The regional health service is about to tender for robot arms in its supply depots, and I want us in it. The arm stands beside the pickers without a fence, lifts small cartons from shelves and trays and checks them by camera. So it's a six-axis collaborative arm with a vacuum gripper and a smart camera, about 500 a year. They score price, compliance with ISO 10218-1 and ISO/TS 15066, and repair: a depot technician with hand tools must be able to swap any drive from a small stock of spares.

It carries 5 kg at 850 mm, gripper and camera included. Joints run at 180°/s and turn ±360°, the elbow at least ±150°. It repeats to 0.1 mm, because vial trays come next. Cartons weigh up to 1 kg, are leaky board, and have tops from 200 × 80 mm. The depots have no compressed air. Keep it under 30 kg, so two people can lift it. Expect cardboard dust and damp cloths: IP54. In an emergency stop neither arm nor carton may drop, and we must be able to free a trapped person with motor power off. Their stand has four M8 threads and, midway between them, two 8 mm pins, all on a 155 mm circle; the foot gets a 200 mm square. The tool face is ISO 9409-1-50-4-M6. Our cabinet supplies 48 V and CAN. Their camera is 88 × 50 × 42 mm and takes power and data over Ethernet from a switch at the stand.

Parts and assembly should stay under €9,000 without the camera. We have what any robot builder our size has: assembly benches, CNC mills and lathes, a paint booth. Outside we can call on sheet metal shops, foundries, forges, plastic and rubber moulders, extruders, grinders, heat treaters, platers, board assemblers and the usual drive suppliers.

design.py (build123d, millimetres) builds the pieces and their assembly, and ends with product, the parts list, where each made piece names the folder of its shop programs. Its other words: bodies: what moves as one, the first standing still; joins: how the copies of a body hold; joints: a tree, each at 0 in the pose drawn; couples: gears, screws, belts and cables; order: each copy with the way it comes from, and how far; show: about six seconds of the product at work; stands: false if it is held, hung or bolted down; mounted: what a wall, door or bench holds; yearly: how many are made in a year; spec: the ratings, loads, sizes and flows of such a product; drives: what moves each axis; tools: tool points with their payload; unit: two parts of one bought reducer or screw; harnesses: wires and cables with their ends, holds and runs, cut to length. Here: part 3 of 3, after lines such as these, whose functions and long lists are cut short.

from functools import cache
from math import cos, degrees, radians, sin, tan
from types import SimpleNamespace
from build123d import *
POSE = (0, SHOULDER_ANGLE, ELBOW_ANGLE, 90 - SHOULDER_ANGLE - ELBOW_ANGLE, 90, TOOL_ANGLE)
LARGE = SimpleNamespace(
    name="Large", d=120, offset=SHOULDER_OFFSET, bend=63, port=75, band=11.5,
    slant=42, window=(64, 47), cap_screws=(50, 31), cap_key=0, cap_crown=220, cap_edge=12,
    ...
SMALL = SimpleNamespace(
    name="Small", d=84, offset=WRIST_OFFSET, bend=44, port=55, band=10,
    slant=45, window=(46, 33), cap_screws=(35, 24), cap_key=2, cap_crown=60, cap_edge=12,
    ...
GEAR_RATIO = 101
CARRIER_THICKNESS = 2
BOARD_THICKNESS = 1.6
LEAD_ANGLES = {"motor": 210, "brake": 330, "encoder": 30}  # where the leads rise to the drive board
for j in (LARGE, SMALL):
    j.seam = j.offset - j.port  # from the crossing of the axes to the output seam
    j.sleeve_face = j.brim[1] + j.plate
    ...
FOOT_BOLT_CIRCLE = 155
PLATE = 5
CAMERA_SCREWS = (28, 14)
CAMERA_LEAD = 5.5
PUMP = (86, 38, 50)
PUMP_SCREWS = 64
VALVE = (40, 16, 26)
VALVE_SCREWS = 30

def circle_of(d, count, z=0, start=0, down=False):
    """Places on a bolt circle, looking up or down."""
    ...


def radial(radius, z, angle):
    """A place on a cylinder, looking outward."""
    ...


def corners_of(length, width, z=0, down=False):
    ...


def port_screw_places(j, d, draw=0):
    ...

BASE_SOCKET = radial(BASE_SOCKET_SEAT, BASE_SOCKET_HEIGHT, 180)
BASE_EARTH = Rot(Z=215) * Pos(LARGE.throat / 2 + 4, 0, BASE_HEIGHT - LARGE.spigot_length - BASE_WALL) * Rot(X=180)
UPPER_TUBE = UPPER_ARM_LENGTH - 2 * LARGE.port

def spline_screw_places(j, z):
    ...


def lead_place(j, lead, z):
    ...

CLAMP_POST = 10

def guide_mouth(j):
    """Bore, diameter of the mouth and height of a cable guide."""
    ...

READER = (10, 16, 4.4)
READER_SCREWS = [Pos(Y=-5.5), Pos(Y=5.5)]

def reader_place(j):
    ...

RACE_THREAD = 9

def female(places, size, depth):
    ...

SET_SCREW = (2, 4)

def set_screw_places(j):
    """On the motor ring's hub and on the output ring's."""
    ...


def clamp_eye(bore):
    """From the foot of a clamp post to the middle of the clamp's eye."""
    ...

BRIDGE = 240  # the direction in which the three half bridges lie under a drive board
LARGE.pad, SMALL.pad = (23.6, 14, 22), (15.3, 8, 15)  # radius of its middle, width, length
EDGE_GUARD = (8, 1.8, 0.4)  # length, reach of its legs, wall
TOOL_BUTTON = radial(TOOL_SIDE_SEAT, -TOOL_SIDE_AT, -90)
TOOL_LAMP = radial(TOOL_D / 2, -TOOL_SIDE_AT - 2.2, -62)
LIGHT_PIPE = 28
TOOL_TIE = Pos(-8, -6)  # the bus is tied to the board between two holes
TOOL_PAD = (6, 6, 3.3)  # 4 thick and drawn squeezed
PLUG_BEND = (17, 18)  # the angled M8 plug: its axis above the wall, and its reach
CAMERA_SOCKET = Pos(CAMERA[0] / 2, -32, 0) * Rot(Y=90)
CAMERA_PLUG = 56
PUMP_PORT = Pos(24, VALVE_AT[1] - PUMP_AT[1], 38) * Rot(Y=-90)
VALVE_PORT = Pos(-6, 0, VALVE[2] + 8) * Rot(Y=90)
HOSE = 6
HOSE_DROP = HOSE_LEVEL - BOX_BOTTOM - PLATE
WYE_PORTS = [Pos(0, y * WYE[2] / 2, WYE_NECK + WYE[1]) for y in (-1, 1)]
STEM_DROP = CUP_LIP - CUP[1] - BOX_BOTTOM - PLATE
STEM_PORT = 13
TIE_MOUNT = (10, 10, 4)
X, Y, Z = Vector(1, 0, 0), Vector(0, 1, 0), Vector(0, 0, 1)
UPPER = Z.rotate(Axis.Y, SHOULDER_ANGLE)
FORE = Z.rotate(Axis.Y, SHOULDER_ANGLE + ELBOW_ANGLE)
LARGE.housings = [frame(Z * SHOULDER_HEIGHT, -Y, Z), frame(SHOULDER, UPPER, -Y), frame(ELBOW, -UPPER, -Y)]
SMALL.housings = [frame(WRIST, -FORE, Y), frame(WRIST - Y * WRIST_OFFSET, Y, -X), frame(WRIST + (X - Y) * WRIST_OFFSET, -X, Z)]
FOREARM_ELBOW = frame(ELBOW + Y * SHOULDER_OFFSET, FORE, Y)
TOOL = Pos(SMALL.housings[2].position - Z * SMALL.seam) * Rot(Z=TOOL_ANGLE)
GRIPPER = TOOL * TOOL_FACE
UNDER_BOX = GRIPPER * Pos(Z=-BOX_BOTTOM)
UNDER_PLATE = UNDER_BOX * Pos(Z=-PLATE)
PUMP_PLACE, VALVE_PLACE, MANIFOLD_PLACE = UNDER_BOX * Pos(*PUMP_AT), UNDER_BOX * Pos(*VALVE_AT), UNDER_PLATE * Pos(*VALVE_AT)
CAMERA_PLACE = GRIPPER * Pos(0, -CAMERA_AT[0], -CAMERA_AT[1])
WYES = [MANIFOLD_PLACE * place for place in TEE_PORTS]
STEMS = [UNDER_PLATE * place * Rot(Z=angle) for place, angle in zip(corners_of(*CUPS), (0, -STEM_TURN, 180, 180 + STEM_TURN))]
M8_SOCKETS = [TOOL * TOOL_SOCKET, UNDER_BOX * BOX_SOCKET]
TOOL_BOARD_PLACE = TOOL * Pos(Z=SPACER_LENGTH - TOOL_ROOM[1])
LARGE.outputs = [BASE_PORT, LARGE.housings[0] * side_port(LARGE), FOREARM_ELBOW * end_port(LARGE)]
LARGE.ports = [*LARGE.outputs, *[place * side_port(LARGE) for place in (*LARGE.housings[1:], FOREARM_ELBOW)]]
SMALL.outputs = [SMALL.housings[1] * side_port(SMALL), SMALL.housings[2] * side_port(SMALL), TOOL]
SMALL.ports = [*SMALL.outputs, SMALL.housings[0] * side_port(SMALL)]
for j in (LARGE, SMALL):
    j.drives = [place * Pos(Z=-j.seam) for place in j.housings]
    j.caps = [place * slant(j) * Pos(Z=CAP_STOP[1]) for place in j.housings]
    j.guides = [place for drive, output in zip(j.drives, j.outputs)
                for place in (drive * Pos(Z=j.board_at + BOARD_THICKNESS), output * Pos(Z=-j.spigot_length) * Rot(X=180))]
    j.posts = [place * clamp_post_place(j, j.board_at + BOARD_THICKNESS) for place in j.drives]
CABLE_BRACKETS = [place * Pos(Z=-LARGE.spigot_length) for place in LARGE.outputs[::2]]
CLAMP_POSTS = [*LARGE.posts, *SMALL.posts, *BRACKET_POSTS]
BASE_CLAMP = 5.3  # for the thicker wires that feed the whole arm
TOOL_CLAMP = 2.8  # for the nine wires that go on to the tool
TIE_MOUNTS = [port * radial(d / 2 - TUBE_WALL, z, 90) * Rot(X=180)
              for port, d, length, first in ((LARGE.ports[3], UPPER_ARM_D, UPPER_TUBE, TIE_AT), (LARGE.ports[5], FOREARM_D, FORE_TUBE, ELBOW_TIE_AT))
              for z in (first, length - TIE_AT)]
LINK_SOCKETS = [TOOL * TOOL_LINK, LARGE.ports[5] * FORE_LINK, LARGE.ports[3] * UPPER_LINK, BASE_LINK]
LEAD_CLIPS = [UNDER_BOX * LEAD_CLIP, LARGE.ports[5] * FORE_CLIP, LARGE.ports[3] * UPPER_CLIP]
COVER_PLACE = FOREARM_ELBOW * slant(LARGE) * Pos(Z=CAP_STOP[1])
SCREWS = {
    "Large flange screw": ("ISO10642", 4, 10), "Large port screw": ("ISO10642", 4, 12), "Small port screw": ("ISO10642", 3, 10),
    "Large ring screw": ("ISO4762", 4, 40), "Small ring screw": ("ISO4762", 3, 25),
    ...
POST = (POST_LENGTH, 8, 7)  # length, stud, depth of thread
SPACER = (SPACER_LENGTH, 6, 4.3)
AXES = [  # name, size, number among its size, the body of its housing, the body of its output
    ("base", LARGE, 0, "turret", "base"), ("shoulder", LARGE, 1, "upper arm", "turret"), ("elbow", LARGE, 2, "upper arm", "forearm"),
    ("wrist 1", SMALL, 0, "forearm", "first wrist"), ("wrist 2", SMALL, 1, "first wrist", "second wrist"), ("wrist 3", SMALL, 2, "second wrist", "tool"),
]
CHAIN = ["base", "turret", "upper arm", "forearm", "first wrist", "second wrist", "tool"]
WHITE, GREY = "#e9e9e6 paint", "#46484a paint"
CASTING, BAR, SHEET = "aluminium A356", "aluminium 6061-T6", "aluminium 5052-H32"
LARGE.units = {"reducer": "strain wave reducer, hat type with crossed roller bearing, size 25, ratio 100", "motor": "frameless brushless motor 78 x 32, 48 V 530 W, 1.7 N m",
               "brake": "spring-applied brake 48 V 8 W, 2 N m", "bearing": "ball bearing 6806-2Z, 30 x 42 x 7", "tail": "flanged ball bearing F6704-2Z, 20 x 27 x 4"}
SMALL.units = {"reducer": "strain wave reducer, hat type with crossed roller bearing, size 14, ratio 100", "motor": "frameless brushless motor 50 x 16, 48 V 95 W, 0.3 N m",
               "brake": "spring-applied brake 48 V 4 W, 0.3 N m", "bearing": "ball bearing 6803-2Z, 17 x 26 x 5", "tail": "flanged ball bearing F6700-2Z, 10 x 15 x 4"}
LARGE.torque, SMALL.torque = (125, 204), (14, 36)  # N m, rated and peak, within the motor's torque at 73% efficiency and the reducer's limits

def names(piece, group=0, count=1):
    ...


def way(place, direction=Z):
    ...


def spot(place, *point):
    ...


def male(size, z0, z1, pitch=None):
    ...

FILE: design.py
def list_pieces():
    made = {
        "Base": (CASTING, WHITE), "Base gasket": ("foam", "black rubber"), "Base cover": (SHEET, "aluminium"), "Upper arm": (CASTING, GREY), "Forearm": (CASTING, GREY),
        "Forearm elbow": (CASTING, WHITE), "Elbow cover": ("PC-ABS", "#505254 plastic"), "Tool flange": (BAR, "aluminium"), "Tool board": ("FR4", "green plastic"),
        "Gripper adapter": (BAR, "aluminium"), "Top plate": (BAR, "black paint"), "Gripper box": ("aluminium 6063-T6", "#deded8 paint"),
        "Cup plate": (BAR, "black paint"), "Camera bracket": (SHEET, "black paint"), "Cable bracket": (SHEET, "aluminium"),
    }
    bought = {name: {"bought": f"{standard} M{size}x{length}"} for name, (standard, size, length) in SCREWS.items()}

    def buy(name, what, finish, grams, **more):
        bought[name] = {"bought": what, "finish": finish, "grams": grams, **more}

    for k, j in enumerate((LARGE, SMALL)):
        made |= {f"{j.name} {name}": how for name, how in {
            "housing": (CASTING, WHITE), "cap": ("PC-ABS", "#505254 plastic"), "gasket": ("foam", "black rubber"), "band": ("rubber EPDM", "black rubber"),
            "seam seal": ("rubber NBR", "black rubber"), "output flange": ("aluminium 7075-T6", "aluminium"), "cable tube": ("steel C45", "blackened steel"),
            "rotor shaft": ("alloy steel 42CrMo4", "steel"), "bearing plate": (BAR, "aluminium"), "motor sleeve": (BAR, "aluminium"),
            "encoder carrier": (SHEET, "aluminium"), "drive board": ("FR4", "green plastic"), "cable guide": ("acetal (POM)", "white plastic")}.items()}
        for name, unit, finish, grams in (
                ("outer race", "reducer", "steel", (470, 135)), ("inner race", "reducer", "steel", (450, 120)), ("circular spline", "reducer", "blackened steel", (180, 38)),
                ("flexspline", "reducer", "steel", (90, 34)), ("wave generator", "reducer", "steel", (170, 33)), ("stator", "motor", "copper", (495, 90)),
                ("rotor", "motor", "blackened steel", (225, 23)), ("brake", "brake", "blackened steel", (240, 85)), ("brake disc", "brake", "brown plastic", (20, 7)),
                ("bearing outer ring", "bearing", "steel", (16, 5)), ("bearing inner ring", "bearing", "steel", (10, 3)),
                ("tail bearing outer ring", "tail", "steel", (4, 1.4)), ("tail bearing inner ring", "tail", "steel", (2.3, 0.7))):
            buy(f"{j.name} {name}", j.units[unit], finish, grams[k])
        bought[f"{j.name} inner race"]["threads"] = female(spline_screw_places(j, j.spline_span[1]), j.screw, RACE_THREAD)
        for name, sizes in (("shaft seal", j.seal), ("tube seal", j.tube_seal)):
            buy(f"{j.name} {name}", "radial shaft seal {} x {} x {}".format(*sizes), "black rubber", (3, 1)[k], material="rubber NBR")
        for name, kind in (("shaft snap ring", f"SW {j.bearing[0]}"), ("bore snap ring", f"SB {j.bearing[1]}")):
            buy(f"{j.name} {name}", f"Seeger snap ring {kind}", "blackened steel", (3, 1)[k], material="spring steel", flexible=True)
        buy(f"{j.name} wave spring", f"wave spring washer for a {j.bearing[1]} bearing, free height {2 * j.spring}, {(180, 70)[k]} N as fitted", "steel", (2, 1)[k],
            material="spring steel", flexible=True)
        buy(f"{j.name} brake hub", f"hardened square brake hub {j.square[0]}, bore {j.shaft_end} with a flat", "steel", (21, 8)[k])
        for name, what, grams, place in zip(("motor", "output"), (f"magnetic encoder ring {j.tracks[1]}", f"19 bit absolute magnetic encoder ring {j.tracks[0]}"),
                                            ((26, 14), (14, 8)), set_screw_places(j)):
            buy(f"{j.name} {name} encoder ring", f"{what} on a set-screw hub", "dark grey plastic", grams[k], threads=female([place], *SET_SCREW))
        buy(f"{j.name} edge guard", f"adhesive-lined nylon grommet edging for 2 mm sheet, {EDGE_GUARD[0]} long", "black plastic", 0.05, material="PA6")
        buy(f"{j.name} gap pad", f"adhesive thermal gap pad {j.pad[1]} x {j.pad[2]} x 5, 6 W/mK", "#b8a0c0 plastic", (3.5, 1.4)[k], material="silicone")
        for name, (bore, cord) in (("O ring", (int(j.groove[0]), j.cord)), ("spline O ring", j.spline_ring), ("brim O ring", j.brim_ring)):
            bought[f"{j.name} {name}"] = {"bought": f"ORING {bore}x{cord}"}
    for name, (length, stud, thread) in (("Carrier post", POST), ("Board spacer", SPACER)):
        buy(name, f"hexagon standoff M3 x {length}, male and female", "brass", length / 6, threads=[male(3, 0, -stud), *female([Pos(Z=length)], 3, thread)])
    buy("Clamp post", f"hexagon standoff M3 x {CLAMP_POST}, tapped through", "brass", 1.3, threads=female([Pos(Z=CLAMP_POST)], 3, CLAMP_POST))
    for name, bore in (("Base", BASE_CLAMP), ("Large", LARGE.clamp), ("Small", SMALL.clamp), ("Tool", TOOL_CLAMP)):
        buy(f"{name} cable clamp", f"heat-stabilised nylon P-clip {bore}, for an M3 screw", "black plastic", 0.3, material="PA6")
    bought |= {"Port dowel": {"bought": "ISO2338 3x8"}, "Motor dowel": {"bought": "ISO2338 3x8"}, "Tool dowel": {"bought": "ISO2338 6x16"}, "Box dowel": {"bought": "ISO2338 3x8"},
               "Set screw": {"bought": "ISO4026 M2x4"}, "Stem nut": {"bought": "ISO4032 M8"}}
    for name, finish in (("Blanking screw", "blackened steel"), ("Short cap screw", "steel"), ("Long cap screw", "steel")):
        bought[name]["finish"] = finish
    buy("Encoder reader", "two-track magnetic encoder read head with two locating pins, 3.3 V, SPI", "black plastic", 3, threads=female(READER_SCREWS, 2, READER[2]))
    buy("Tie mount", "cable tie mount 10 x 10, for bonding with epoxy", "black plastic", 0.4, material="PA6")
    buy("Base socket", "M23 panel socket with leads, 4 power pins of 28 A and 4 signal pins of 7 A", "steel", 55, threads=[male(20, 0, -8)])
    for name, pins in (("Tool", "8 pins"), ("Link", "4 pins, D-coded")):
        buy(f"{name} socket", f"M8 panel socket, {pins}", "steel", 6, threads=[male(8, 0, -7), male(8, 4, 10, 1)])
        buy(f"{name} plug", f"M8 angled plug, {pins}", "black plastic", 8, threads=[male(8, 4.5, 10, 1) | {"male": False}])
    buy("Teach button", "sealed oval push button with a ribbed press-in stem, 24 V 50 mA", "black plastic", 3)
    buy("Tool gap pad", f"adhesive thermal gap pad {TOOL_PAD[0]} x {TOOL_PAD[1]} x 4, 6 W/mK", "#b8a0c0 plastic", 0.4, material="silicone")
    buy("Light pipe", f"ribbed press-in light pipe 3 x {LIGHT_PIPE}", "clear", 0.2, material="PC")
    buy("Camera", "smart camera with ring light, Power over Ethernet 6 W", "#cfcfc8 paint", 280, threads=[
        *female([Rot(X=-90) * place for place in corners_of(*CAMERA_SCREWS)], 3, 7),
        {"male": True, "d": 12, "pitch": 1, "from": spot(CAMERA_SOCKET, 0, 0, 3), "to": spot(CAMERA_SOCKET, 0, 0, 12)}])
    buy("Camera plug", "M12 plug, 4 pins, D-coded", "black plastic", 20, threads=[male(12, 4, 12, 1) | {"male": False}])
    # Through carton liner that leaks 0.7 l/min a kPa the four cups settle at -27 kPa; at the -25 kPa that permits a lift they hold 71 N.
    # With a factor of 2 and a friction of 0.5 that carries 1.8 kg at rest, 1.3 kg in a full swing and 0.8 kg when the brakes drop at full speed
    buy("Vacuum pump", "twin-head brushless diaphragm vacuum pump with soft start, 24 V 30 W, 32 l/min, -70 kPa", "black plastic", 380,
        threads=female([Pos(X=x * PUMP_SCREWS / 2) * Rot(X=180) for x in (-1, 1)], 4, 7))
    buy("Vacuum valve", "vacuum release valve 24 V 2 W with check valve, intake filter and a vacuum sensor, 1 to 5 V", "grey plastic", 55,
        threads=[*female([Pos(X=x * VALVE_SCREWS / 2) * Rot(X=180) for x in (-1, 1)], 4, 7), male(8, 0, 8, 1) | {"male": False}])
    tee = "push-in swivel branch tee, M8 x 1 to two 8 mm ports"
    buy("Manifold", tee, "black plastic", 22, threads=[male(8, 0, PLATE + 6, 1)])
    buy("Manifold collet", tee, "#3c50c8 plastic", 0.6, material="acetal (POM)")
    buy("Hose wye", f"plug-in Y, 8 mm stem to two {HOSE} mm push-in ports", "black plastic", 7, material="PA6")
    buy("Lead clip", f"nylon P-clip {CAMERA_LEAD}, for an M3 screw", "#deded8 plastic", 0.4, material="PA6")
    buy("Cup stem", f"suction cup holder M8 with a push-in side port for {HOSE} mm tube", "chrome", 26, threads=[male(8, 0, 17, 1.25)])
    buy("Suction cup", "bellows suction cup 32", "#c8281e plastic", 5, material="silicone")
    return {name: {"folder": name.lower().replace(" ", "_"), "material": material, "finish": finish} for name, (material, finish) in made.items()} | bought


def drive_copies(axis):
    """The copies of one drive, by their short names."""
    _, j, k, _, _ = AXES[axis]
    counts = {"ring screw": j.ring_screws, "spline screw": j.spline_screws, "plate screw": 4, "cable guide": 2, "bearing outer ring": 2, "bearing inner ring": 2}
    shared = {"Brake screw": 3, "Carrier post": 3, "Encoder reader": 1, "Reader screw": 2, "Board spacer": 3, "Board screw": 3, "Short cap screw": 2, "Long cap screw": 2,
              "Set screw": 2, "Motor dowel": 1}
    return lambda *parts: [copy for part in parts for copy in (names(part, axis, shared[part]) if part in shared else names(f"{j.name} {part}", k, counts.get(part, 1)))]


def port_copies(j, k):
    """Dowel, O-ring, band and screws of a port."""
    flanges = len(LARGE.outputs) * (j is LARGE)
    screws = names("Large flange screw", k, j.port_screws) if k < flanges else names(f"{j.name} port screw", k - flanges, j.port_screws)
    return [*names("Port dowel", k + len(LARGE.ports) * (j is SMALL)), *names(f"{j.name} O ring", k), *names(f"{j.name} band", k), *screws]


CLAMPS = ["Base cable clamp-1", *names("Large cable clamp", 0, 2), *names("Small cable clamp", 0, 2), "Tool cable clamp-1", "Base cable clamp-2", "Large cable clamp-3"]


def clamp_copies(k):
    """Post, its screw, clamp and its screw: one set on each drive board, then one on each cable bracket."""
    return [*names("Clamp post", k), *names("Post screw", k), CLAMPS[k], *names("Clamp screw", k)]


def list_bodies():
    bodies = {body: [] for body in CHAIN}
    for axis, (name, j, k, fixed, output) in enumerate(AXES):
        own = drive_copies(axis)
        (motor_screw, output_screw), (board_guide, flange_guide) = own("Set screw"), own("cable guide")
        bodies[fixed] += own("housing", "cap", "gasket", "seam seal", "bearing plate", "motor sleeve", "encoder carrier", "drive board", "outer race", "flexspline", "stator",
                             "brake", "bearing outer ring", "bore snap ring", "shaft seal", "wave spring", "tail bearing outer ring", "gap pad", "brim O ring", "ring screw",
                             "Brake screw", "Carrier post", "Encoder reader", "Reader screw", "Board spacer", "Board screw", "Short cap screw", "Long cap screw")
        bodies[fixed] += [*own("plate screw", "Motor dowel", "edge guard"), board_guide, *clamp_copies(axis)]
        bodies[output] += [*own("output flange", "cable tube", "inner race", "circular spline", "spline screw", "output encoder ring", "tail bearing inner ring"),
                           *own("spline O ring"), flange_guide, output_screw, *port_copies(j, k)]
        bodies[f"{name} rotor"] = [*own("rotor shaft", "rotor", "wave generator", "tube seal", "bearing inner ring", "shaft snap ring", "brake hub", "brake disc",
                                        "motor encoder ring"), motor_screw]
    for k, body in enumerate(("base", "forearm")):
        bodies[body] += [*names("Cable bracket", k), *names("Bracket screw", k, 2), *clamp_copies(len(AXES) + k)]
    bodies["base"] += ["Base-1", "Base gasket-1", "Base cover-1", "Base socket-1", "Link socket-4", "Link plug-4", "Earth screw-1", *names("Base cover screw", 0, 4)]
    bodies["upper arm"] += ["Upper arm-1", "Tie mount-1", "Tie mount-2", *names("Blanking screw", 0, 6), *port_copies(LARGE, 3), *port_copies(LARGE, 4)]
    bodies["forearm"] += ["Forearm-1", "Forearm elbow-1", "Elbow cover-1", "Large gasket-4", "Tie mount-3", "Tie mount-4",
                          *names("Short cap screw", 3, 4), *port_copies(LARGE, 5), *port_copies(SMALL, 3)]
    bodies["tool"] += ["Board spacer-19", "Board spacer-20", "Board screw-19", "Board screw-20", *[copy for piece, count in {
        "Tool flange": 1, "Tool board": 1, "Tool gap pad": 1, "Teach button": 1, "Light pipe": 1, "Tool socket": 2, "Tool plug": 2, "Gripper adapter": 1, "Tool dowel": 1, "Top plate": 1,
        "Flange bolt": 4, "Gripper box": 1, "Box dowel": 2, "Cup plate": 1, "Box screw": 8, "Vacuum pump": 1, "Vacuum valve": 1, "Gripper screw": 6, "Manifold": 1, "Cup stem": 4,
        "Manifold collet": 2, "Hose wye": 2, "Stem nut": 4, "Suction cup": 4, "Camera bracket": 1, "Camera": 1, "Camera screw": 4, "Camera plug": 1,
    }.items() for copy in names(piece, 0, count)]]
    for k, body in enumerate(("tool", "forearm", "upper arm")):
        bodies[body] += [f"{piece}-{k + 1}" for piece in ("Link socket", "Link plug", "Lead clip", "Lead clip screw")]
    return bodies

def list_joins():
    # Screws and standoffs are set with threadlocker, the cap screws with a nylon patch, sockets and manifold with thread sealant
    # Silicone sealant closes the joints of gripper adapter, box and plates
    joins = [["Teach button-1", "Tool flange-1", "press"], ["Light pipe-1", "Tool flange-1", "press"], ["Tool dowel-1", "Gripper adapter-1", "press"],
             ["Tool gap pad-1", "Tool flange-1", "glue"], *[[dowel, "Gripper box-1", "press"] for dowel in names("Box dowel", 0, 2)]]
    joins += [[mount, wall, "glue"] for mount, wall in zip(names("Tie mount", 0, 4), ("Upper arm-1", "Upper arm-1", "Forearm-1", "Forearm-1"))]
    collars = ["Base-1", "Large housing-1", "Forearm elbow-1", "Large housing-2", "Large housing-3", "Forearm elbow-1", "Small housing-2", "Small housing-3", "Tool flange-1", "Small housing-1"]
    joins += [[band, seat, "press"] for band, seat in zip(names("Large band", 0, 6) + names("Small band", 0, 4), collars)]
    joins += [[f"Hose wye-{k}", grip, "press"] for k in (1, 2) for grip in ("Manifold-1", f"Manifold collet-{k}")]
    joins += [[cup, stem, "snap"] for cup, stem in zip(names("Suction cup", 0, 4), names("Cup stem", 0, 4))]
    joins += [[port_copies(j, k)[0], tube, "press"] for j, k, tube in ((LARGE, 3, "Upper arm-1"), (LARGE, 4, "Upper arm-1"), (LARGE, 5, "Forearm-1"), (SMALL, 3, "Forearm-1"))]
    for axis, (_, j, k, _, _) in enumerate(AXES):
        own = drive_copies(axis)
        # Cam and brake hub are set with a medium retaining compound, which a puller parts
        joins += [[*own(a, b), how] for a, b, how in (
            ("stator", "motor sleeve", "glue"), ("rotor", "rotor shaft", "glue"), ("wave generator", "rotor shaft", "glue"), ("brake hub", "rotor shaft", "glue"),
            ("cable tube", "output flange", "glue"), ("shaft seal", "bearing plate", "press"), ("tube seal", "wave generator", "press"), ("seam seal", "housing", "snap"),
            ("tail bearing outer ring", "encoder carrier", "glue"), ("tail bearing inner ring", "cable tube", "press"), ("gap pad", "encoder carrier", "glue"),
            ("Motor dowel", "motor sleeve", "press"), ("edge guard", "encoder carrier", "glue"))]
        joins += [[guide, seat, "snap"] for guide, seat in zip(own("cable guide"), own("drive board", "output flange"))]
        joins += [[inner, *own("rotor shaft"), "press"] for inner in own("bearing inner ring")] + [[port_copies(j, k)[0], *own("output flange"), "press"]]
    return joins


def put(copies, direction, travel):
    return {"put": copies, "from": direction, "travel": travel}


def clamp_steps(k):
    """The clamp's screw is drawn tight once the wires lie in its eye."""
    up = way(CLAMP_POSTS[k])
    return [put([copy], up * side, 12) for copy, side in zip(clamp_copies(k), (1, -1, 1, 1))]


def bracket_steps(k):
    out = -way(CABLE_BRACKETS[k])
    return [put(names("Cable bracket", k), out, 10), put(names("Bracket screw", k, 2), out, 55), *clamp_steps(len(AXES) + k)]


def drive_steps(axis):
    """A joint is built as a module: the motor first, screwed shut before its brake goes on, then everything else in its housing."""
    name, j, k, _, _ = AXES[axis]
    own, back = drive_copies(axis), way(j.drives[k])
    front_bearing, rear_bearing = map(list, zip(own("bearing inner ring"), own("bearing outer ring")))
    (board_guide, flange_guide), side = own("cable guide"), way(j.drives[k] * set_screw_places(j)[0])
    return [
        {"group": f"{name} plate", "steps": [{"put": own("bearing plate")}, put(own("shaft seal"), back, 25)]},
        {"group": f"{name} shaft", "steps": [
            {"put": own("rotor shaft")}, put(front_bearing, -back, 45), {"put": own("shaft snap ring"), "in_place": "opened"}, put([f"@{name} plate"], -back, 50),
            {"put": own("bore snap ring"), "in_place": "opened"}, put(own("rotor"), back, 60), put(rear_bearing, back, 35)]},
        {"group": f"{name} motor", "steps": [
            {"put": own("motor sleeve")}, put(own("Motor dowel"), -back, 12), put(own("stator"), -back, 40), put(own("wave spring"), -back, 50),
            put([f"@{name} shaft"], -back, 70), put(own("plate screw"), -back, 12), put(own("brim O ring"), -back, 35),
            put(own("brake hub"), back, 25), put(own("brake", "brake disc"), back, 25), put(own("Brake screw"), back, 25), put(own("Carrier post"), back, 25)]},
        {"group": f"{name} output", "steps": [{"put": own("output flange")}, put(own("cable tube"), back, 20), put(port_copies(j, k)[:1], -back, 10),
                                              {"put": port_copies(j, k)[1:2], "in_place": "opened"}, put([flange_guide], -back, 10), put(own("spline O ring"), back, 115)]},
        {"group": f"{name} carrier", "steps": [{"put": own("encoder carrier")}, put(own("tail bearing outer ring", "tail bearing inner ring"), back, 10),
                                               put(own("Encoder reader"), -back, 10), put(own("Reader screw"), back, 10), put(own("edge guard"), way(j.drives[k], X), 5)]},
        {"group": f"{name} board", "steps": [{"put": own("drive board")}, put([board_guide], back, 10), *clamp_steps(axis)]},
        {"group": f"{name} joint", "steps": [
            {"put": own("housing")}, put([f"@{name} motor"], -back, 110),
            put(own("outer race", "inner race", "flexspline", "circular spline", "wave generator"), -back, 45), put(own("ring screw"), -back, 55),
            put(own("tube seal", "seam seal"), -back, 15), put([f"@{name} output"], -back, 120), put(own("spline screw"), -back, 30),
            put(own("motor encoder ring"), back, 60), put(own("output encoder ring"), back, 60), put([f"@{name} carrier"], back, 60),
            put(own("Board spacer", "gap pad"), back, 50), put(own("Set screw"), side, 8), put([f"@{name} board"], back, 50), put(own("Board screw"), back, 50),
            *(bracket_steps(k // 2) if name in ("base", "elbow") else [])]},
    ]


def port_steps(j, k):
    _, _, band, *screws = port_copies(j, k)
    return [*[put([copy], way(j.ports[k] * place), 12) for copy, place in zip(screws, port_screw_places(j, j.spigot))], {"put": [band], "in_place": "opened"}]


def tube_steps(name, copy, pair, link, *ends):
    steps = [{"put": [copy]}, put(names("Link socket", link), way(LINK_SOCKETS[link]), 12), put(names("Tie mount", pair, 2), way(TIE_MOUNTS[2 * pair], X), UPPER_TUBE)]
    for j, k in ends:
        steps += [put(port_copies(j, k)[:1], -way(j.ports[k]), 10), {"put": port_copies(j, k)[1:2], "in_place": "opened"}]
    return {"group": name, "steps": steps}


def cap_steps(axis):
    _, j, k, _, _ = AXES[axis]
    own, out = drive_copies(axis), way(j.caps[k])
    return [put(own("gasket"), out, 70), put(own("cap"), out, 70), put(own("Short cap screw", "Long cap screw"), out, 45)]


def list_order():
    along, across = way(TOOL, X), way(TOOL, Y)
    return [
        {"put": ["Base-1"]}, put(["Base socket-1"], -X, 15), put(["Link socket-4"], -X, 12), put(["Earth screw-1"], -Z, 85),
        *drive_steps(0), put(["@base joint"], Z, 65), *port_steps(LARGE, 0),
        *drive_steps(1), put(["@shoulder joint"], -Y, 25), *port_steps(LARGE, 1),
        tube_steps("upper tube", "Upper arm-1", 0, 2, (LARGE, 3), (LARGE, 4)), put(["@upper tube"], UPPER, 25), *port_steps(LARGE, 3),
        put(names("Blanking screw", 0, 3), -Y, 8), put(names("Blanking screw", 1, 3), Y, 8),
        *drive_steps(2), put(["@elbow joint"], UPPER, 25), *port_steps(LARGE, 4),
        put(["Forearm elbow-1"], Y, 65), *port_steps(LARGE, 2),
        tube_steps("fore tube", "Forearm-1", 1, 1, (LARGE, 5), (SMALL, 3)), put(["@fore tube"], FORE, 25), *port_steps(LARGE, 5),
        *drive_steps(3), put(["@wrist 1 joint"], FORE, 25), *port_steps(SMALL, 3),
        *drive_steps(4), put(["@wrist 2 joint"], -Y, 25), *port_steps(SMALL, 0),
        *drive_steps(5), put(["@wrist 3 joint"], X, 25), *port_steps(SMALL, 1),
        {"group": "tool end", "steps": [
            {"put": ["Tool flange-1"]}, put(["Teach button-1"], -across, 15), put(["Light pipe-1"], way(TOOL * TOOL_LAMP), 30), put(["Tool socket-1"], across, 15),
            put(["Link socket-1"], way(LINK_SOCKETS[0]), 12),
            put(["Board spacer-19", "Board spacer-20", "Tool gap pad-1"], Z, 40), put(["Tool board-1"], Z, 30), put(["Board screw-19", "Board screw-20"], Z, 30)]},
        put(["@tool end"], -Z, 25), *port_steps(SMALL, 2),
        *[step for axis in range(6) for step in cap_steps(axis)],
        put(["Large gasket-4"], way(COVER_PLACE), 20), put(["Elbow cover-1"], way(COVER_PLACE), 20), put(names("Short cap screw", 3, 4), way(COVER_PLACE), 25),
        put(["Base gasket-1"], -Z, 10), put(["Base cover-1"], -Z, 10), put(names("Base cover screw", 0, 4), -Z, 12),
        {"group": "adapter", "steps": [{"put": ["Gripper adapter-1"]}, put(["Tool dowel-1"], Z, 25)]},
        put(["@adapter"], -Z, 12), put(["Top plate-1"], -Z, 12), put(names("Flange bolt", 0, 4), -Z, 30),
        {"group": "suction plate", "steps": [
            {"put": ["Cup plate-1"]}, put(["Vacuum valve-1"], Z, 10), put(["Vacuum pump-1"], Z, 45), put(names("Gripper screw", 0, 4), -Z, 14),
            put(["Manifold-1", *names("Manifold collet", 0, 2)], -Z, 16), put(["Hose wye-1"], -along, 16), put(["Hose wye-2"], along, 16),
            put(names("Cup stem", 0, 4), -Z, 22), put(names("Stem nut", 0, 4), Z, 16), put(names("Suction cup", 0, 4), -Z, 10)]},
        {"group": "camera", "steps": [{"put": ["Camera-1"]}, put(["Camera bracket-1"], across, 10), put(names("Camera screw", 0, 4), across, 12)]},
        {"group": "gripper", "steps": [
            {"put": ["Gripper box-1"]}, put(names("Box dowel", 0, 2), Z, 10), put(["Tool socket-2"], -along, 12),
            put(["@suction plate"], -Z, 60), put(names("Box screw", 1, 4), -Z, 16)]},
        put(["@gripper"], -Z, 25), *[{"put": names("Box screw", k, 2), "path": [Z * 16, along * side * 80]} for k, side in enumerate((-1, 1))],
        put(["@camera"], -across, 25), *[{"put": [copy], "path": [Z * 10.5, along * side * 40]} for copy, side in zip(names("Gripper screw", 2, 2), (-1, 1))],
        *[put(names(piece, k), way(place), 10) for piece, places in (("Lead clip", LEAD_CLIPS), ("Lead clip screw", LEAD_CLIPS), ("Link plug", LINK_SOCKETS))
          for k, place in enumerate(places)],
        put(["Tool plug-1"], across, 10), put(["Tool plug-2"], -along, 10), put(["Camera plug-1"], along, 12),
    ]


def list_joints():
    joints = []
    for axis, ((name, j, k, fixed, _), direction) in enumerate(zip(AXES, (Z, Y, Y, Y, X, Z))):
        limit, drawn = 165 if name == "elbow" else 360, POSE[axis]  # the controller's safety-rated limit stops the elbow at 150
        place = {"type": "hinge", "at": j.drives[k].position, "axis": direction}
        joints += [{"name": name, "on": CHAIN[axis], "moves": CHAIN[axis + 1], "range": [-limit - drawn, limit - drawn], **place},
                   {"name": f"{name} rotor", "on": fixed, "moves": f"{name} rotor", **place}]
    return joints


# ---- Wiring

BUS_NETS = [*["+48V"] * 3, *["GND"] * 4, "AUX", "SAFE", "PE", "CANH", "CANL"]
TOOL_BUS_NETS = ["AUX", "GND", "PE", "CANH", "CANL"]
MOTOR_NETS = ["U", "V", "W"]
BRAKE_NETS = ["SAFE", "BRAKE"]
ENCODER_NETS = ["+3V3", "GND", "CS", "SCK", "MISO", "MOSI"]
TOOL_NETS = ["+24V", "GND", "OUT0", "OUT1", "IN0", "IN1", "AIN0", "AIN1"]
BUTTON_NETS = ["BUTTON", "GND"]
LINK_NETS = {"TD+": "yellow", "RD+": "white", "TD-": "orange", "RD-": "blue"}  # pins 1 to 4 of a D-coded socket
NET_COLOURS = {"+48V": "red", "+24V": "red", "+3V3": "orange", "GND": "black", "CANH": "yellow", "CANL": "green", "U": "red", "V": "white", "W": "black", "BRAKE": "blue",
               "CS": "white", "SCK": "yellow", "MISO": "green", "MOSI": "blue", "OUT0": "blue", "OUT1": "pink", "IN0": "grey", "IN1": "yellow", "AIN0": "white", "AIN1": "brown",
               "BUTTON": "white", "AUX": "orange", "SAFE": "violet", "PE": "green-yellow"}
LARGE.phases, SMALL.phases = ("AWG16 PTFE flex", 10), ("AWG22 PTFE", 2)
LARGE.coupler, SMALL.coupler = (0, -20, 16), (-6, -12, 11)  # the inline plug of the camera's pairs, over the drive board
LARGE.lead_lengths, SMALL.lead_lengths = {"motor": 76, "brake": 50, "encoder": 40}, {"motor": 70, "brake": 50, "encoder": 32}


def socket(axis, ref, threaded=False):
    """A plug on a drive board; where its wires are threaded through a bore, the housing goes on afterwards."""
    return {"board": drive_copies(axis)("drive board")[0], "ref": ref, "fitted_in_place": threaded, "keyed": "a label on each plug"}


def leads(copy, place, count, circle, by="lead"):
    """Wires that leave a bought unit on a small circle."""
    return {"on": copy, "by": by, "at": place.position, "out": way(place), "row": way(place, Y),
            "pins": {str(k + 1): (place * pin).position for k, pin in enumerate(circle_of(circle, count, start=90))}}


def unit_plug(copy, place, kind):
    return {"on": copy, "by": kind, "at": place.position, "out": way(place), "row": way(place, Y), "fitted_in_place": True}


def drawn_plug(copy, plug, kind, place):
    return {"on": copy, "drawn": plug, "by": kind, "at": place.position, "out": way(place)}


def loom(name, after, a, b, run, nets, size, amps):
    """Single wires from each pin of one end to the same pin of the other."""
    wires = [[net, f"a.{k + 1}", f"b.{k + 1}", f"{size} {NET_COLOURS[net]}", 0.05 if net.startswith(("CAN", "IN", "AIN")) else amps] for k, net in enumerate(nets)]
    return {"name": name, "after": after, "ends": {"a": a, "b": b}, "runs": [["a", *run, "b"]], "wires": wires}


def drive_leads(axis):
    """Motor, brake and encoder leads rise through the notches in carrier and board."""
    name, j, k, _, _ = AXES[axis]
    own, drive, looms = drive_copies(axis), j.drives[k], []
    for lead, unit, start, circle, ref, nets, size, amps in (
            ("motor", "stator", lead_place(j, "motor", j.shoulder + j.stator[2]), 2.5, "J3", MOTOR_NETS, *j.phases),
            ("brake", "brake", radial(j.brake / 2, j.back + 9, LEAD_ANGLES["brake"]), 1.2, "J4", BRAKE_NETS, "AWG26 PTFE", 0.17),
            ("encoder", "Encoder reader", reader_place(j) * radial(READER[0] / 2, j.carrier - READER[2] / 2, 0), 1.6, "J5", ENCODER_NETS, "AWG30 PTFE", 0.05)):
        notch = [spot(drive * Rot(Z=LEAD_ANGLES[lead]), j.board / 2 - 1.5, 0, z) for z in (j.carrier + CARRIER_THICKNESS, j.board_at + 6)]
        looms.append(loom(f"{name} {lead}", f"@{name} board", leads(own(unit)[0], drive * start, len(nets), circle), socket(axis, ref, lead == "motor"),
                          [j.lead_lengths[lead], *notch], nets, size, amps))
    if j is LARGE:  # the motor's leads are soldered to leave their MR30 plug sideways, under the cap
        looms[0]["ends"]["b"]["exit"] = way(drive * Rot(Z=BRIDGE), X)
    return looms


def down_the_tube(axis):
    """From the board's clamp in a loop over the board, and through the joint from bell mouth to bell mouth."""
    _, j, k, _, _ = AXES[axis]
    (angle, radius), board, guide = j.clamp_at, j.board_at + BOARD_THICKNESS, guide_mouth(j)[2]
    loop = [spot(j.drives[k] * Rot(Z=angle - turn), share * radius, 0, board + CLAMP_POST + rise) for turn, share, rise in ((35, 1, 5), (65, 0.55, 7))]
    return [*loop, *[spot(j.drives[k], 0, 0, z) for z in (board + guide, j.shoulder, -j.spigot_length - guide)]]


def round_the_port(axis):
    """The slack loop behind a housing's port, up to the encoder carrier."""
    _, j, k, _, _ = AXES[axis]
    return [spot(j.housings[k], j.board / 2 + x, y * j.throat, z * j.throat) for x, y, z in ((7, 0.06, -0.02), (4, 0.24, 0.06), (3, 0.22, 0.24))]


def tie(k):
    return {"tie": f"Tie mount-{k + 1}", "at": spot(TIE_MOUNTS[k], 0, 0, TIE_MOUNT[2] + LARGE.clamp / 2 + 0.3), "along": way(TIE_MOUNTS[k], X)}


def clamp(k, bore):
    eye = CLAMP_POSTS[k] * clamp_eye(bore)
    return {"by": CLAMPS[k], "at": eye.position, "along": way(eye, Y)}


def rim_tie(axis):
    _, j, k, _, _ = AXES[axis]
    return {"tie": drive_copies(axis)("encoder carrier")[0], "at": spot(j.drives[k], (j.board + j.clamp) / 2 + EDGE_GUARD[2] + 0.2, 0, j.carrier + CARRIER_THICKNESS / 2),
            "along": way(j.drives[k], -Y)}


def board_tie():
    return {"tie": "Tool board-1", "at": spot(TOOL_BOARD_PLACE * TOOL_TIE, 0, 0, BOARD_THICKNESS + TOOL_CLAMP / 2 + 0.3), "along": way(TOOL, Y)}


def over_the_board():
    return [spot(TOOL_BOARD_PLACE, *point) for point in ((9, 0, 5.5), (13, -10, 7), (2, -18, 8), (-7, -14, 5))]


def later(end, step):
    return end | {"after": step}


def strung(holds, runs):
    """From end a through each hold in turn to end b."""
    stations = ["a", *holds, "b"]
    return [[start, *run, end] for start, run, end in zip(stations, runs, stations[1:])]


def bus_wire(net, a, b, gauge, amps):
    gauge, amps = {"AUX": (max(gauge, 24), 0.9), "SAFE": (max(gauge, 24), 0.9), "PE": (gauge, 0), "CANH": (26, 0.05), "CANL": (26, 0.05)}.get(net, (gauge, amps))
    return [net, f"a.{a}", f"b.{b}", f"AWG{gauge} PTFE flex {'twisted pair ' * net.startswith('CAN')}{NET_COLOURS[net]}", amps]


def bus_link(name, after, a, b, holds, runs, gauge, amps):
    """Held near each plug, so that no twist reaches a crimp. The wires lie loose through a joint, and in a braid along an arm tube."""
    return {"name": f"bus to {name}", "after": after, "ends": {"a": a, "b": b}, "holds": holds,
            "runs": [{"via": run, "cover": "braid"} if run[0] == "near" else run for run in strung(holds, runs)],
            "wires": [bus_wire(net, k + 1, k + 1, gauge, amps) for k, net in enumerate(BUS_NETS)]}


def link_socket(k):
    """Its wires are soldered on and passed through its hole, and hang loose while it is screwed in; they are laid and tied afterwards."""
    copy = f"Link socket-{k + 1}"
    return leads(copy, LINK_SOCKETS[k] * Pos(Z=-7) * Rot(X=180), len(LINK_NETS), 3, "solder") | {"fitted_in_place": True, "after": copy}


def coupler(axis, side, mates, step):
    """Half of the inline plug over a drive board. Side 1 looks toward the housing's port."""
    _, j, k, body, _ = AXES[axis]
    place = j.drives[k] * Pos(Z=j.board_at + BOARD_THICKNESS) * Pos(*j.coupler)
    return {"by": "PicoBlade 4", "body": body, "at": place.position, "out": way(place, X * side), "row": way(place, Y), "mates": mates, "after": step, "fitted_in_place": True}


def pairs():
    return [[net, f"in.{k + 1}", f"out.{k + 1}", f"AWG30 PTFE flex twisted pair {colour}", 0.08] for k, (net, colour) in enumerate(LINK_NETS.items())]


def with_pairs(link, inlet, outlet, *runs):
    """The camera's two pairs lie in the bus through a joint, and branch off at its holds."""
    return link | {"ends": link["ends"] | {"in": inlet, "out": outlet}, "runs": [*link["runs"], *runs], "wires": link["wires"] + pairs()}


def socket_tail(name, after, hold):
    """In an arm tube the pairs run alone, between a drive board and the socket in the wall."""
    return {"name": name, "after": after, "ends": {}, "holds": {"tube": hold}, "runs": [], "wires": []}


def bus():
    """Each link is laid while its housing or tube is still open, then threaded through the joint and plugged as the next part comes.
    It is clamped untwisted in the middle of the joint's range; its gauge bears the whole twist on the stretch along the axis alone."""
    inlet = leads("Base socket-1", BASE_SOCKET * Pos(Z=-8) * Rot(X=180), len(BUS_NETS) + 1, 11)
    base = bus_link("base", "Earth screw-1", inlet, later(socket(0, "J1", True), "@base joint"),
                    {"bracket": later(clamp(6, BASE_CLAMP), "@base joint"), "board": later(clamp(0, BASE_CLAMP), "@base joint")},
                    [[75, (-30, 0, 34), (-12, 0, 24)], [220, *down_the_tube(0)[::-1]], [20]], 20, 5)
    base["ends"]["earth"] = {"on": "Base-1", "by": "ring M4", "at": BASE_EARTH.position, "out": way(BASE_EARTH, -X), "row": way(BASE_EARTH)}
    base["runs"].append(["a", 55, "earth"])
    base["wires"].append(["PE", f"a.{len(BUS_NETS) + 1}", "earth.1", "AWG16 PTFE green-yellow"])
    shoulder = bus_link("shoulder", "@base board", later(socket(1, "J1", True), "@shoulder joint"), socket(0, "J2"),
                        {"board": later(clamp(1, LARGE.clamp), "@shoulder joint"), "rim": rim_tie(0)}, [[19], [250, *down_the_tube(1), *round_the_port(0)], [28]], 22, 4)
    elbow = bus_link("elbow", "Tie mount-2", later(socket(1, "J2"), "@upper tube"), later(socket(2, "J2"), "@elbow joint"), {"near": tie(0), "far": tie(1)},
                     [[128], [150], [128]], 22, 3)
    forearm = bus_link("wrist 1", "Tie mount-4", later(socket(2, "J6", True), "@fore tube"), later(socket(3, "J2"), "@wrist 1 joint"),
                       {"board": later(clamp(2, LARGE.clamp), "@fore tube"), "bracket": later(clamp(7, LARGE.clamp), "@fore tube"), "near": tie(2), "far": tie(3)},
                       [[30], [220, *down_the_tube(2)], [149, spot(FOREARM_ELBOW, 20, 0, -2)], [148], [118, spot(SMALL.ports[3], 18, 0, -10)]], 22, 2)
    forearm["wires"] = [[net.replace("+48V", "WRISTS>+48V"), *rest] for net, *rest in forearm["wires"]]
    wrists = [bus_link(name, f"@{name} board", later(socket(axis - 1, "J1", True), f"@{name} joint"), socket(axis, "J2"),
                       {"board": later(clamp(axis - 1, SMALL.clamp), f"@{name} joint"), "rim": rim_tie(axis)},
                       [[19], [190, *down_the_tube(axis - 1), *round_the_port(axis)], [20]], 26, amps) for axis, name, amps in ((4, "wrist 2", 1.4), (5, "wrist 3", 0.7))]
    tool = bus_link("tool", "Tool board-1", later(socket(5, "J1", True), "@tool end"), {"board": "Tool board-1", "ref": "J1"},
                    {"board": later(clamp(5, TOOL_CLAMP), "@tool end"), "tool": board_tie()}, [[17], [200, *down_the_tube(5), *over_the_board()], [13]], 26, 0.7)
    tool["wires"] = [bus_wire(net, BUS_NETS.index(net) + 1, k + 1, 26, 0.7) for k, net in enumerate(TOOL_BUS_NETS)]
    round_the_edge = [spot(TOOL_BOARD_PLACE, *point) for point in ((-8, 13, 6), (-8, 21, 1), (-12, 14, -3))]
    return [
        with_pairs(base, link_socket(3), coupler(0, -1, "bus to shoulder.in", "@base joint"), ["in", 95, "bracket"], ["board", 55, "out"]),
        with_pairs(shoulder, coupler(0, 1, "bus to base.out", "@base joint"), coupler(1, -1, "upper arm link.in", "@upper tube"), ["in", 70, "rim"], ["board", 55, "out"]),
        with_pairs(socket_tail("upper arm link", "Tie mount-2", tie(0)), coupler(1, 1, "bus to shoulder.out", "@upper tube"), link_socket(2), ["in", 150, "tube"], ["tube", 115, "out"]),
        elbow, forearm,
        with_pairs(socket_tail("forearm link", "Tie mount-4", tie(3)), link_socket(1), coupler(3, 1, "bus to wrist 2.in", "@wrist 2 joint"), ["in", 100, "tube"], ["tube", 145, "out"]),
        with_pairs(wrists[0], coupler(3, -1, "forearm link.out", "@wrist 2 joint"), coupler(4, 1, "bus to wrist 3.in", "@wrist 3 joint"), ["in", 40, "board"], ["rim", 50, "out"]),
        with_pairs(wrists[1], coupler(4, -1, "bus to wrist 2.out", "@wrist 3 joint"), coupler(5, 1, "bus to tool.in", "@tool end"), ["in", 40, "board"], ["rim", 50, "out"]),
        with_pairs(tool, coupler(5, -1, "bus to wrist 3.out", "@tool end"), link_socket(0), ["in", 40, "board"], ["tool", 50, *round_the_edge, "out"]),
    ]


def lead_clip(k):
    eye = LEAD_CLIPS[k] * Pos(Z=-CLAMP_POST) * clamp_eye(CAMERA_LEAD)
    return {"by": f"Lead clip-{k + 1}", "at": eye.position, "along": way(eye, Y)}


def green_lead(name, a, b, holds, runs):
    return {"name": name, "ends": {"a": a, "b": b}, "holds": holds, "runs": strung(holds, runs),
            "cables": [{"kind": "green Cat6 robot cable", "d": CAMERA_LEAD, "from": "a", "to": "b", "amps": 0.15}]}


def camera_link():
    """Power and data for the camera: base socket, upper arm, green lead past the elbow, forearm, tool flange, green lead to the camera."""
    # An outside lead would wind up on the five joints that make two full turns, so there the link runs with the bus
    plugs = [drawn_plug(f"Link socket-{k + 1}", f"Link plug-{k + 1}", "M8 4", place * Pos(0, *PLUG_BEND[::-1]) * Rot(X=-90)) for k, place in enumerate(LINK_SOCKETS)]
    camera = drawn_plug("Camera-1", "Camera plug-1", "M12 4", CAMERA_PLACE * CAMERA_SOCKET * Pos(Z=CAMERA_PLUG))
    round_the_box = [spot(GRIPPER, *point) for point in ((125, -80, -30), (100, -45, -42), (66, -10, -48))]
    round_the_flange = [spot(GRIPPER, *point) for point in ((60, 62, -12), (45, 85, 22), (10, 85, 42), (-25, 62, 42))]
    wrist = Pos(SMALL.housings[0].position)
    round_the_wrist = [spot(wrist, *point) for point in ((-35, 59, -6), (10, 59, -2), (46, 38, 10), (54, 5, 24), (35, -20, 40))]
    on_the_wrist = {"by": "tape", "on": "Small housing-1", "at": spot(wrist, -7, -21, (SMALL.d + CAMERA_LEAD) / 2 + 0.3), "along": X}
    past_the_elbow = [(358, -100, 630), (290, -175, 565), (215, -235, 505), (130, -255, 455), (55, -230, 420), (15, -180, 400)]
    return [
        green_lead("table lead", {"by": "open", "at": (-90, 150, 3), "out": -Y}, plugs[3], {}, [[147]]),
        green_lead("elbow lead", plugs[1], plugs[2], {"wrist": on_the_wrist, "forearm": lead_clip(1), "upper arm": lead_clip(2)},
                   [[235, *round_the_wrist], [82], [680, *past_the_elbow], [83]]),
        green_lead("camera cable", camera, plugs[0], {"clip": lead_clip(0)}, [[195, *round_the_box], [210, *round_the_flange]]),
    ]


def hose(name, a, a_place, b, b_place, run):
    ends = {end: {"on": copy, "by": "fitting", "at": place.position, "out": way(place)} for end, copy, place in (("a", a, a_place), ("b", b, b_place))}
    return {"name": name, "after": "Suction cup-1", "ends": ends, "runs": [["a", *run, "b"]], "cables": [{"kind": "clear PU hose", "d": HOSE, "from": "a", "to": "b"}]}


def tool_wiring():
    inward = Rot(X=180)
    plugs = [drawn_plug(f"Tool socket-{k + 1}", f"Tool plug-{k + 1}", "M8 8", place * Pos(0, *PLUG_BEND[::-1]) * Rot(X=-90)) for k, place in enumerate(M8_SOCKETS)]
    coil = [spot(GRIPPER * Pos(-54, 66 - 0.8 * k, -20 - k / 2) * Rot(Y=-45 * k), 0, 0, 34 - 0.4 * k) for k in range(19)]
    branches = [(0, 1, 17.2), (0, 0, 27), (1, 0, 17.2), (1, 1, 27)]  # the Y, its port, and the hose's free length
    hoses = [hose(f"cup hose {k + 1}", f"Hose wye-{wye + 1}", WYES[wye] * WYE_PORTS[port], f"Cup stem-{k + 1}", STEMS[k] * radial(STEM_PORT, -HOSE_DROP, 0), [length])
             for k, (wye, port, length) in enumerate(branches)]
    return [
        loom("tool socket", "Tool board-1", leads("Tool socket-1", M8_SOCKETS[0] * Pos(Z=-7) * inward, 8, 3), {"board": "Tool board-1", "ref": "J2", "fitted_in_place": True},
             [18], TOOL_NETS, "AWG26 PTFE", 1.4),
        loom("teach button", "Tool board-1", leads("Teach button-1", TOOL * TOOL_BUTTON * Pos(Z=-9) * inward, 2, 2), {"board": "Tool board-1", "ref": "J3"},
             [22], BUTTON_NETS, "AWG30 PTFE", 0.01),
        # Its spare length is coiled and tied, not bent to shape
        {"name": "tool cable", "ends": dict(zip("ab", plugs)), "runs": [{"via": ["a", 495, *coil, "b"], "dressed": True}], "cables": [
            {"kind": "8x0.25 black PUR cable", "d": 5, "from": "a", "to": "b",
             "cores": [[net, str(k + 1), str(k + 1), NET_COLOURS[net], 1.4 if net in ("+24V", "OUT0") else 0.1] for k, net in enumerate(TOOL_NETS)]}]},
        {"name": "gripper", "after": "@suction plate",
         "ends": {"in": leads("Tool socket-2", M8_SOCKETS[1] * Pos(Z=-7) * inward, 8, 4), "splice": {"by": "splice", "body": "tool", "at": spot(UNDER_BOX, 0, -32, 42), "along": Z},
                  "pump": unit_plug("Vacuum pump-1", PUMP_PLACE * Pos(X=-32) * radial(PUMP[1] / 2, PUMP[2] - 8, -90), "JST PH 2"),
                  "valve": unit_plug("Vacuum valve-1", VALVE_PLACE * radial(VALVE[1] / 2, VALVE[2] - 12, -90), "JST PH 4")},
         "holds": {"fork": {"by": "tape", "on": "Gripper box-1", "at": spot(UNDER_BOX, -18, -35.5, 24), "along": way(UNDER_BOX, X)}},
         "runs": [["in", 48, "fork"], ["fork", 30, "splice"], ["fork", 54, "pump"], ["fork", 32, "valve"]],
         "wires": [["+24V", "in.1", "splice.1", "AWG24 red", 1.35], ["+24V", "splice.1", "pump.1", "AWG24 red", 1.25], ["OUT0", "in.3", "pump.2", "AWG24 blue", 1.25],
                   ["+24V", "splice.1", "valve.1", "AWG26 red", 0.1], ["OUT1", "in.4", "valve.2", "AWG26 pink", 0.08],
                   ["GND", "in.2", "valve.3", "AWG26 black", 0.02], ["AIN0", "in.7", "valve.4", "AWG26 white", 0.01]]},
        hose("pump hose", "Vacuum pump-1", PUMP_PLACE * PUMP_PORT, "Vacuum valve-1", VALVE_PLACE * VALVE_PORT, [30.5]),
        *hoses,
    ]


product = {
    "name": "Six-axis collaborative robot arm with vacuum gripper",
    "yearly": 500,
    "pieces": list_pieces(),
    "bodies": list_bodies(),
    "joins": list_joins(),
    "joints": list_joints(),
    "couples": [{"follows": f"{name} rotor", "drive": name, "ratio": GEAR_RATIO if fixed == CHAIN[axis] else -GEAR_RATIO,
                 "between": drive_copies(axis)("wave generator", "circular spline" if fixed == CHAIN[axis] else "flexspline"), "unit": True}
                for axis, (name, _, _, fixed, _) in enumerate(AXES)],
    "drives": [{"joint": name, "by": drive_copies(axis)("stator", "rotor"), "rated": j.torque[0], "peak": j.torque[1], "speed": 180, "brake": True}
               for axis, (name, j, _, _, _) in enumerate(AXES)],
    # The 5 kg include gripper and camera
    "tools": [{"on": "Tool flange-1", "at": GRIPPER.position, "payload_kg": 5}],
    # Three 48 V rails come through the base socket from the control box, and run from board to board with earth and the twisted CAN pair:
    #   +48V feeds only the bridges: 15 A fuse, 25 A at the peak, 6.3 A fuse on the elbow's board for the wrists. The stop's first channel opens its
    #     contactor; the braking chopper stays on the arm's side of that.
    #   SAFE feeds brakes and gate drivers, 2 A fuse. The stop's second channel opens it, so torque is off and the brakes close without any program:
    #     a second switch under each brake takes its gate from SAFE, and leaves the coil to its 35 V clamp. The stop is of category 1: the drives
    #     slow the arm first, and both channels open after 0.5 s at the latest.
    #     The release key feeds it while +48V stays off: one brake at a time then opens in short pulses, and the arm is moved by hand.
    #   AUX feeds controllers, encoders and the tool, 2 A fuse. It stays on in a stop, so the gripper keeps its load.
    # Each small converter stands behind 33 ohms and the tool's beside an electrolytic, so SAFE and AUX do not ring when they are switched on.
    # Earth is screwed to the base, and to each housing and the tool flange through one mounting screw of its board.
    # Motor: three half bridges with Kelvin-sensed shunts, J3. Brake: two low-side switches in series, J4. Both encoders: SPI, J5.
    # The tool board terminates the CAN pair and makes 24 V for the tool socket, behind a current trip and a 1.5 A fuse (3 A for 0.1 s at a start): pump on output 0,
    # release valve on output 1, vacuum sensor on analogue input 0, which must read -25 kPa before the arm lifts. The teach button is on J3.
    # The camera has power and data over its own two pairs: 100BASE-TX with Power over Ethernet, from the cell's switch at the base.
    "harnesses": [*[loom for axis in range(6) for loom in drive_leads(axis)], *bus(), *tool_wiring(), *camera_link()],
    "order": list_order(),
    "show": [
        {"move": {"shoulder": 14, "elbow": 22, "wrist 1": -36}, "seconds": 1},
        {"move": {"shoulder": -20, "elbow": 10, "wrist 1": 10}, "seconds": 1},
        {"move": {"base": 90, "wrist 3": 45}, "seconds": 1.3},
        {"move": {"shoulder": 22, "elbow": 35, "wrist 1": -57, "wrist 3": 90}, "seconds": 1},
        {"move": {"base": -40, "shoulder": -25, "elbow": -20, "wrist 1": 10, "wrist 2": -50, "wrist 3": 30}, "seconds": 2.1},
        {"move": {"base": 0, "shoulder": 0, "elbow": 0, "wrist 1": 0, "wrist 2": 0, "wrist 3": 0}, "seconds": 1.2},
    ],
    "stands": False,
    "mounted": ["Base-1"],
    # the arm's 22 kg, and an estimated 1.4 kg for gripper and camera
    "spec": {"grams": 23400, "volts": 48, "watts": 200, "mates": [["Tool flange-1", "PCD 50"], ["Base-1", f"PCD {FOOT_BOLT_CIRCLE}"]],
             # the payload at twice its weight, as in a hard stop
             "loads": [{"on": "Cup plate-1", "newtons": 100, "way": -Z, "at": UNDER_PLATE.position}],
             # from a cup to its hose, which goes on to manifold, valve and pump
             "flows": [{"of": "air", "bar": 0.7, "in": spot(STEMS[0], 0, 0, -STEM_DROP - 5), "out": spot(STEMS[0], STEM_PORT - 1, 0, -HOSE_DROP), "bore": 2}]},
}
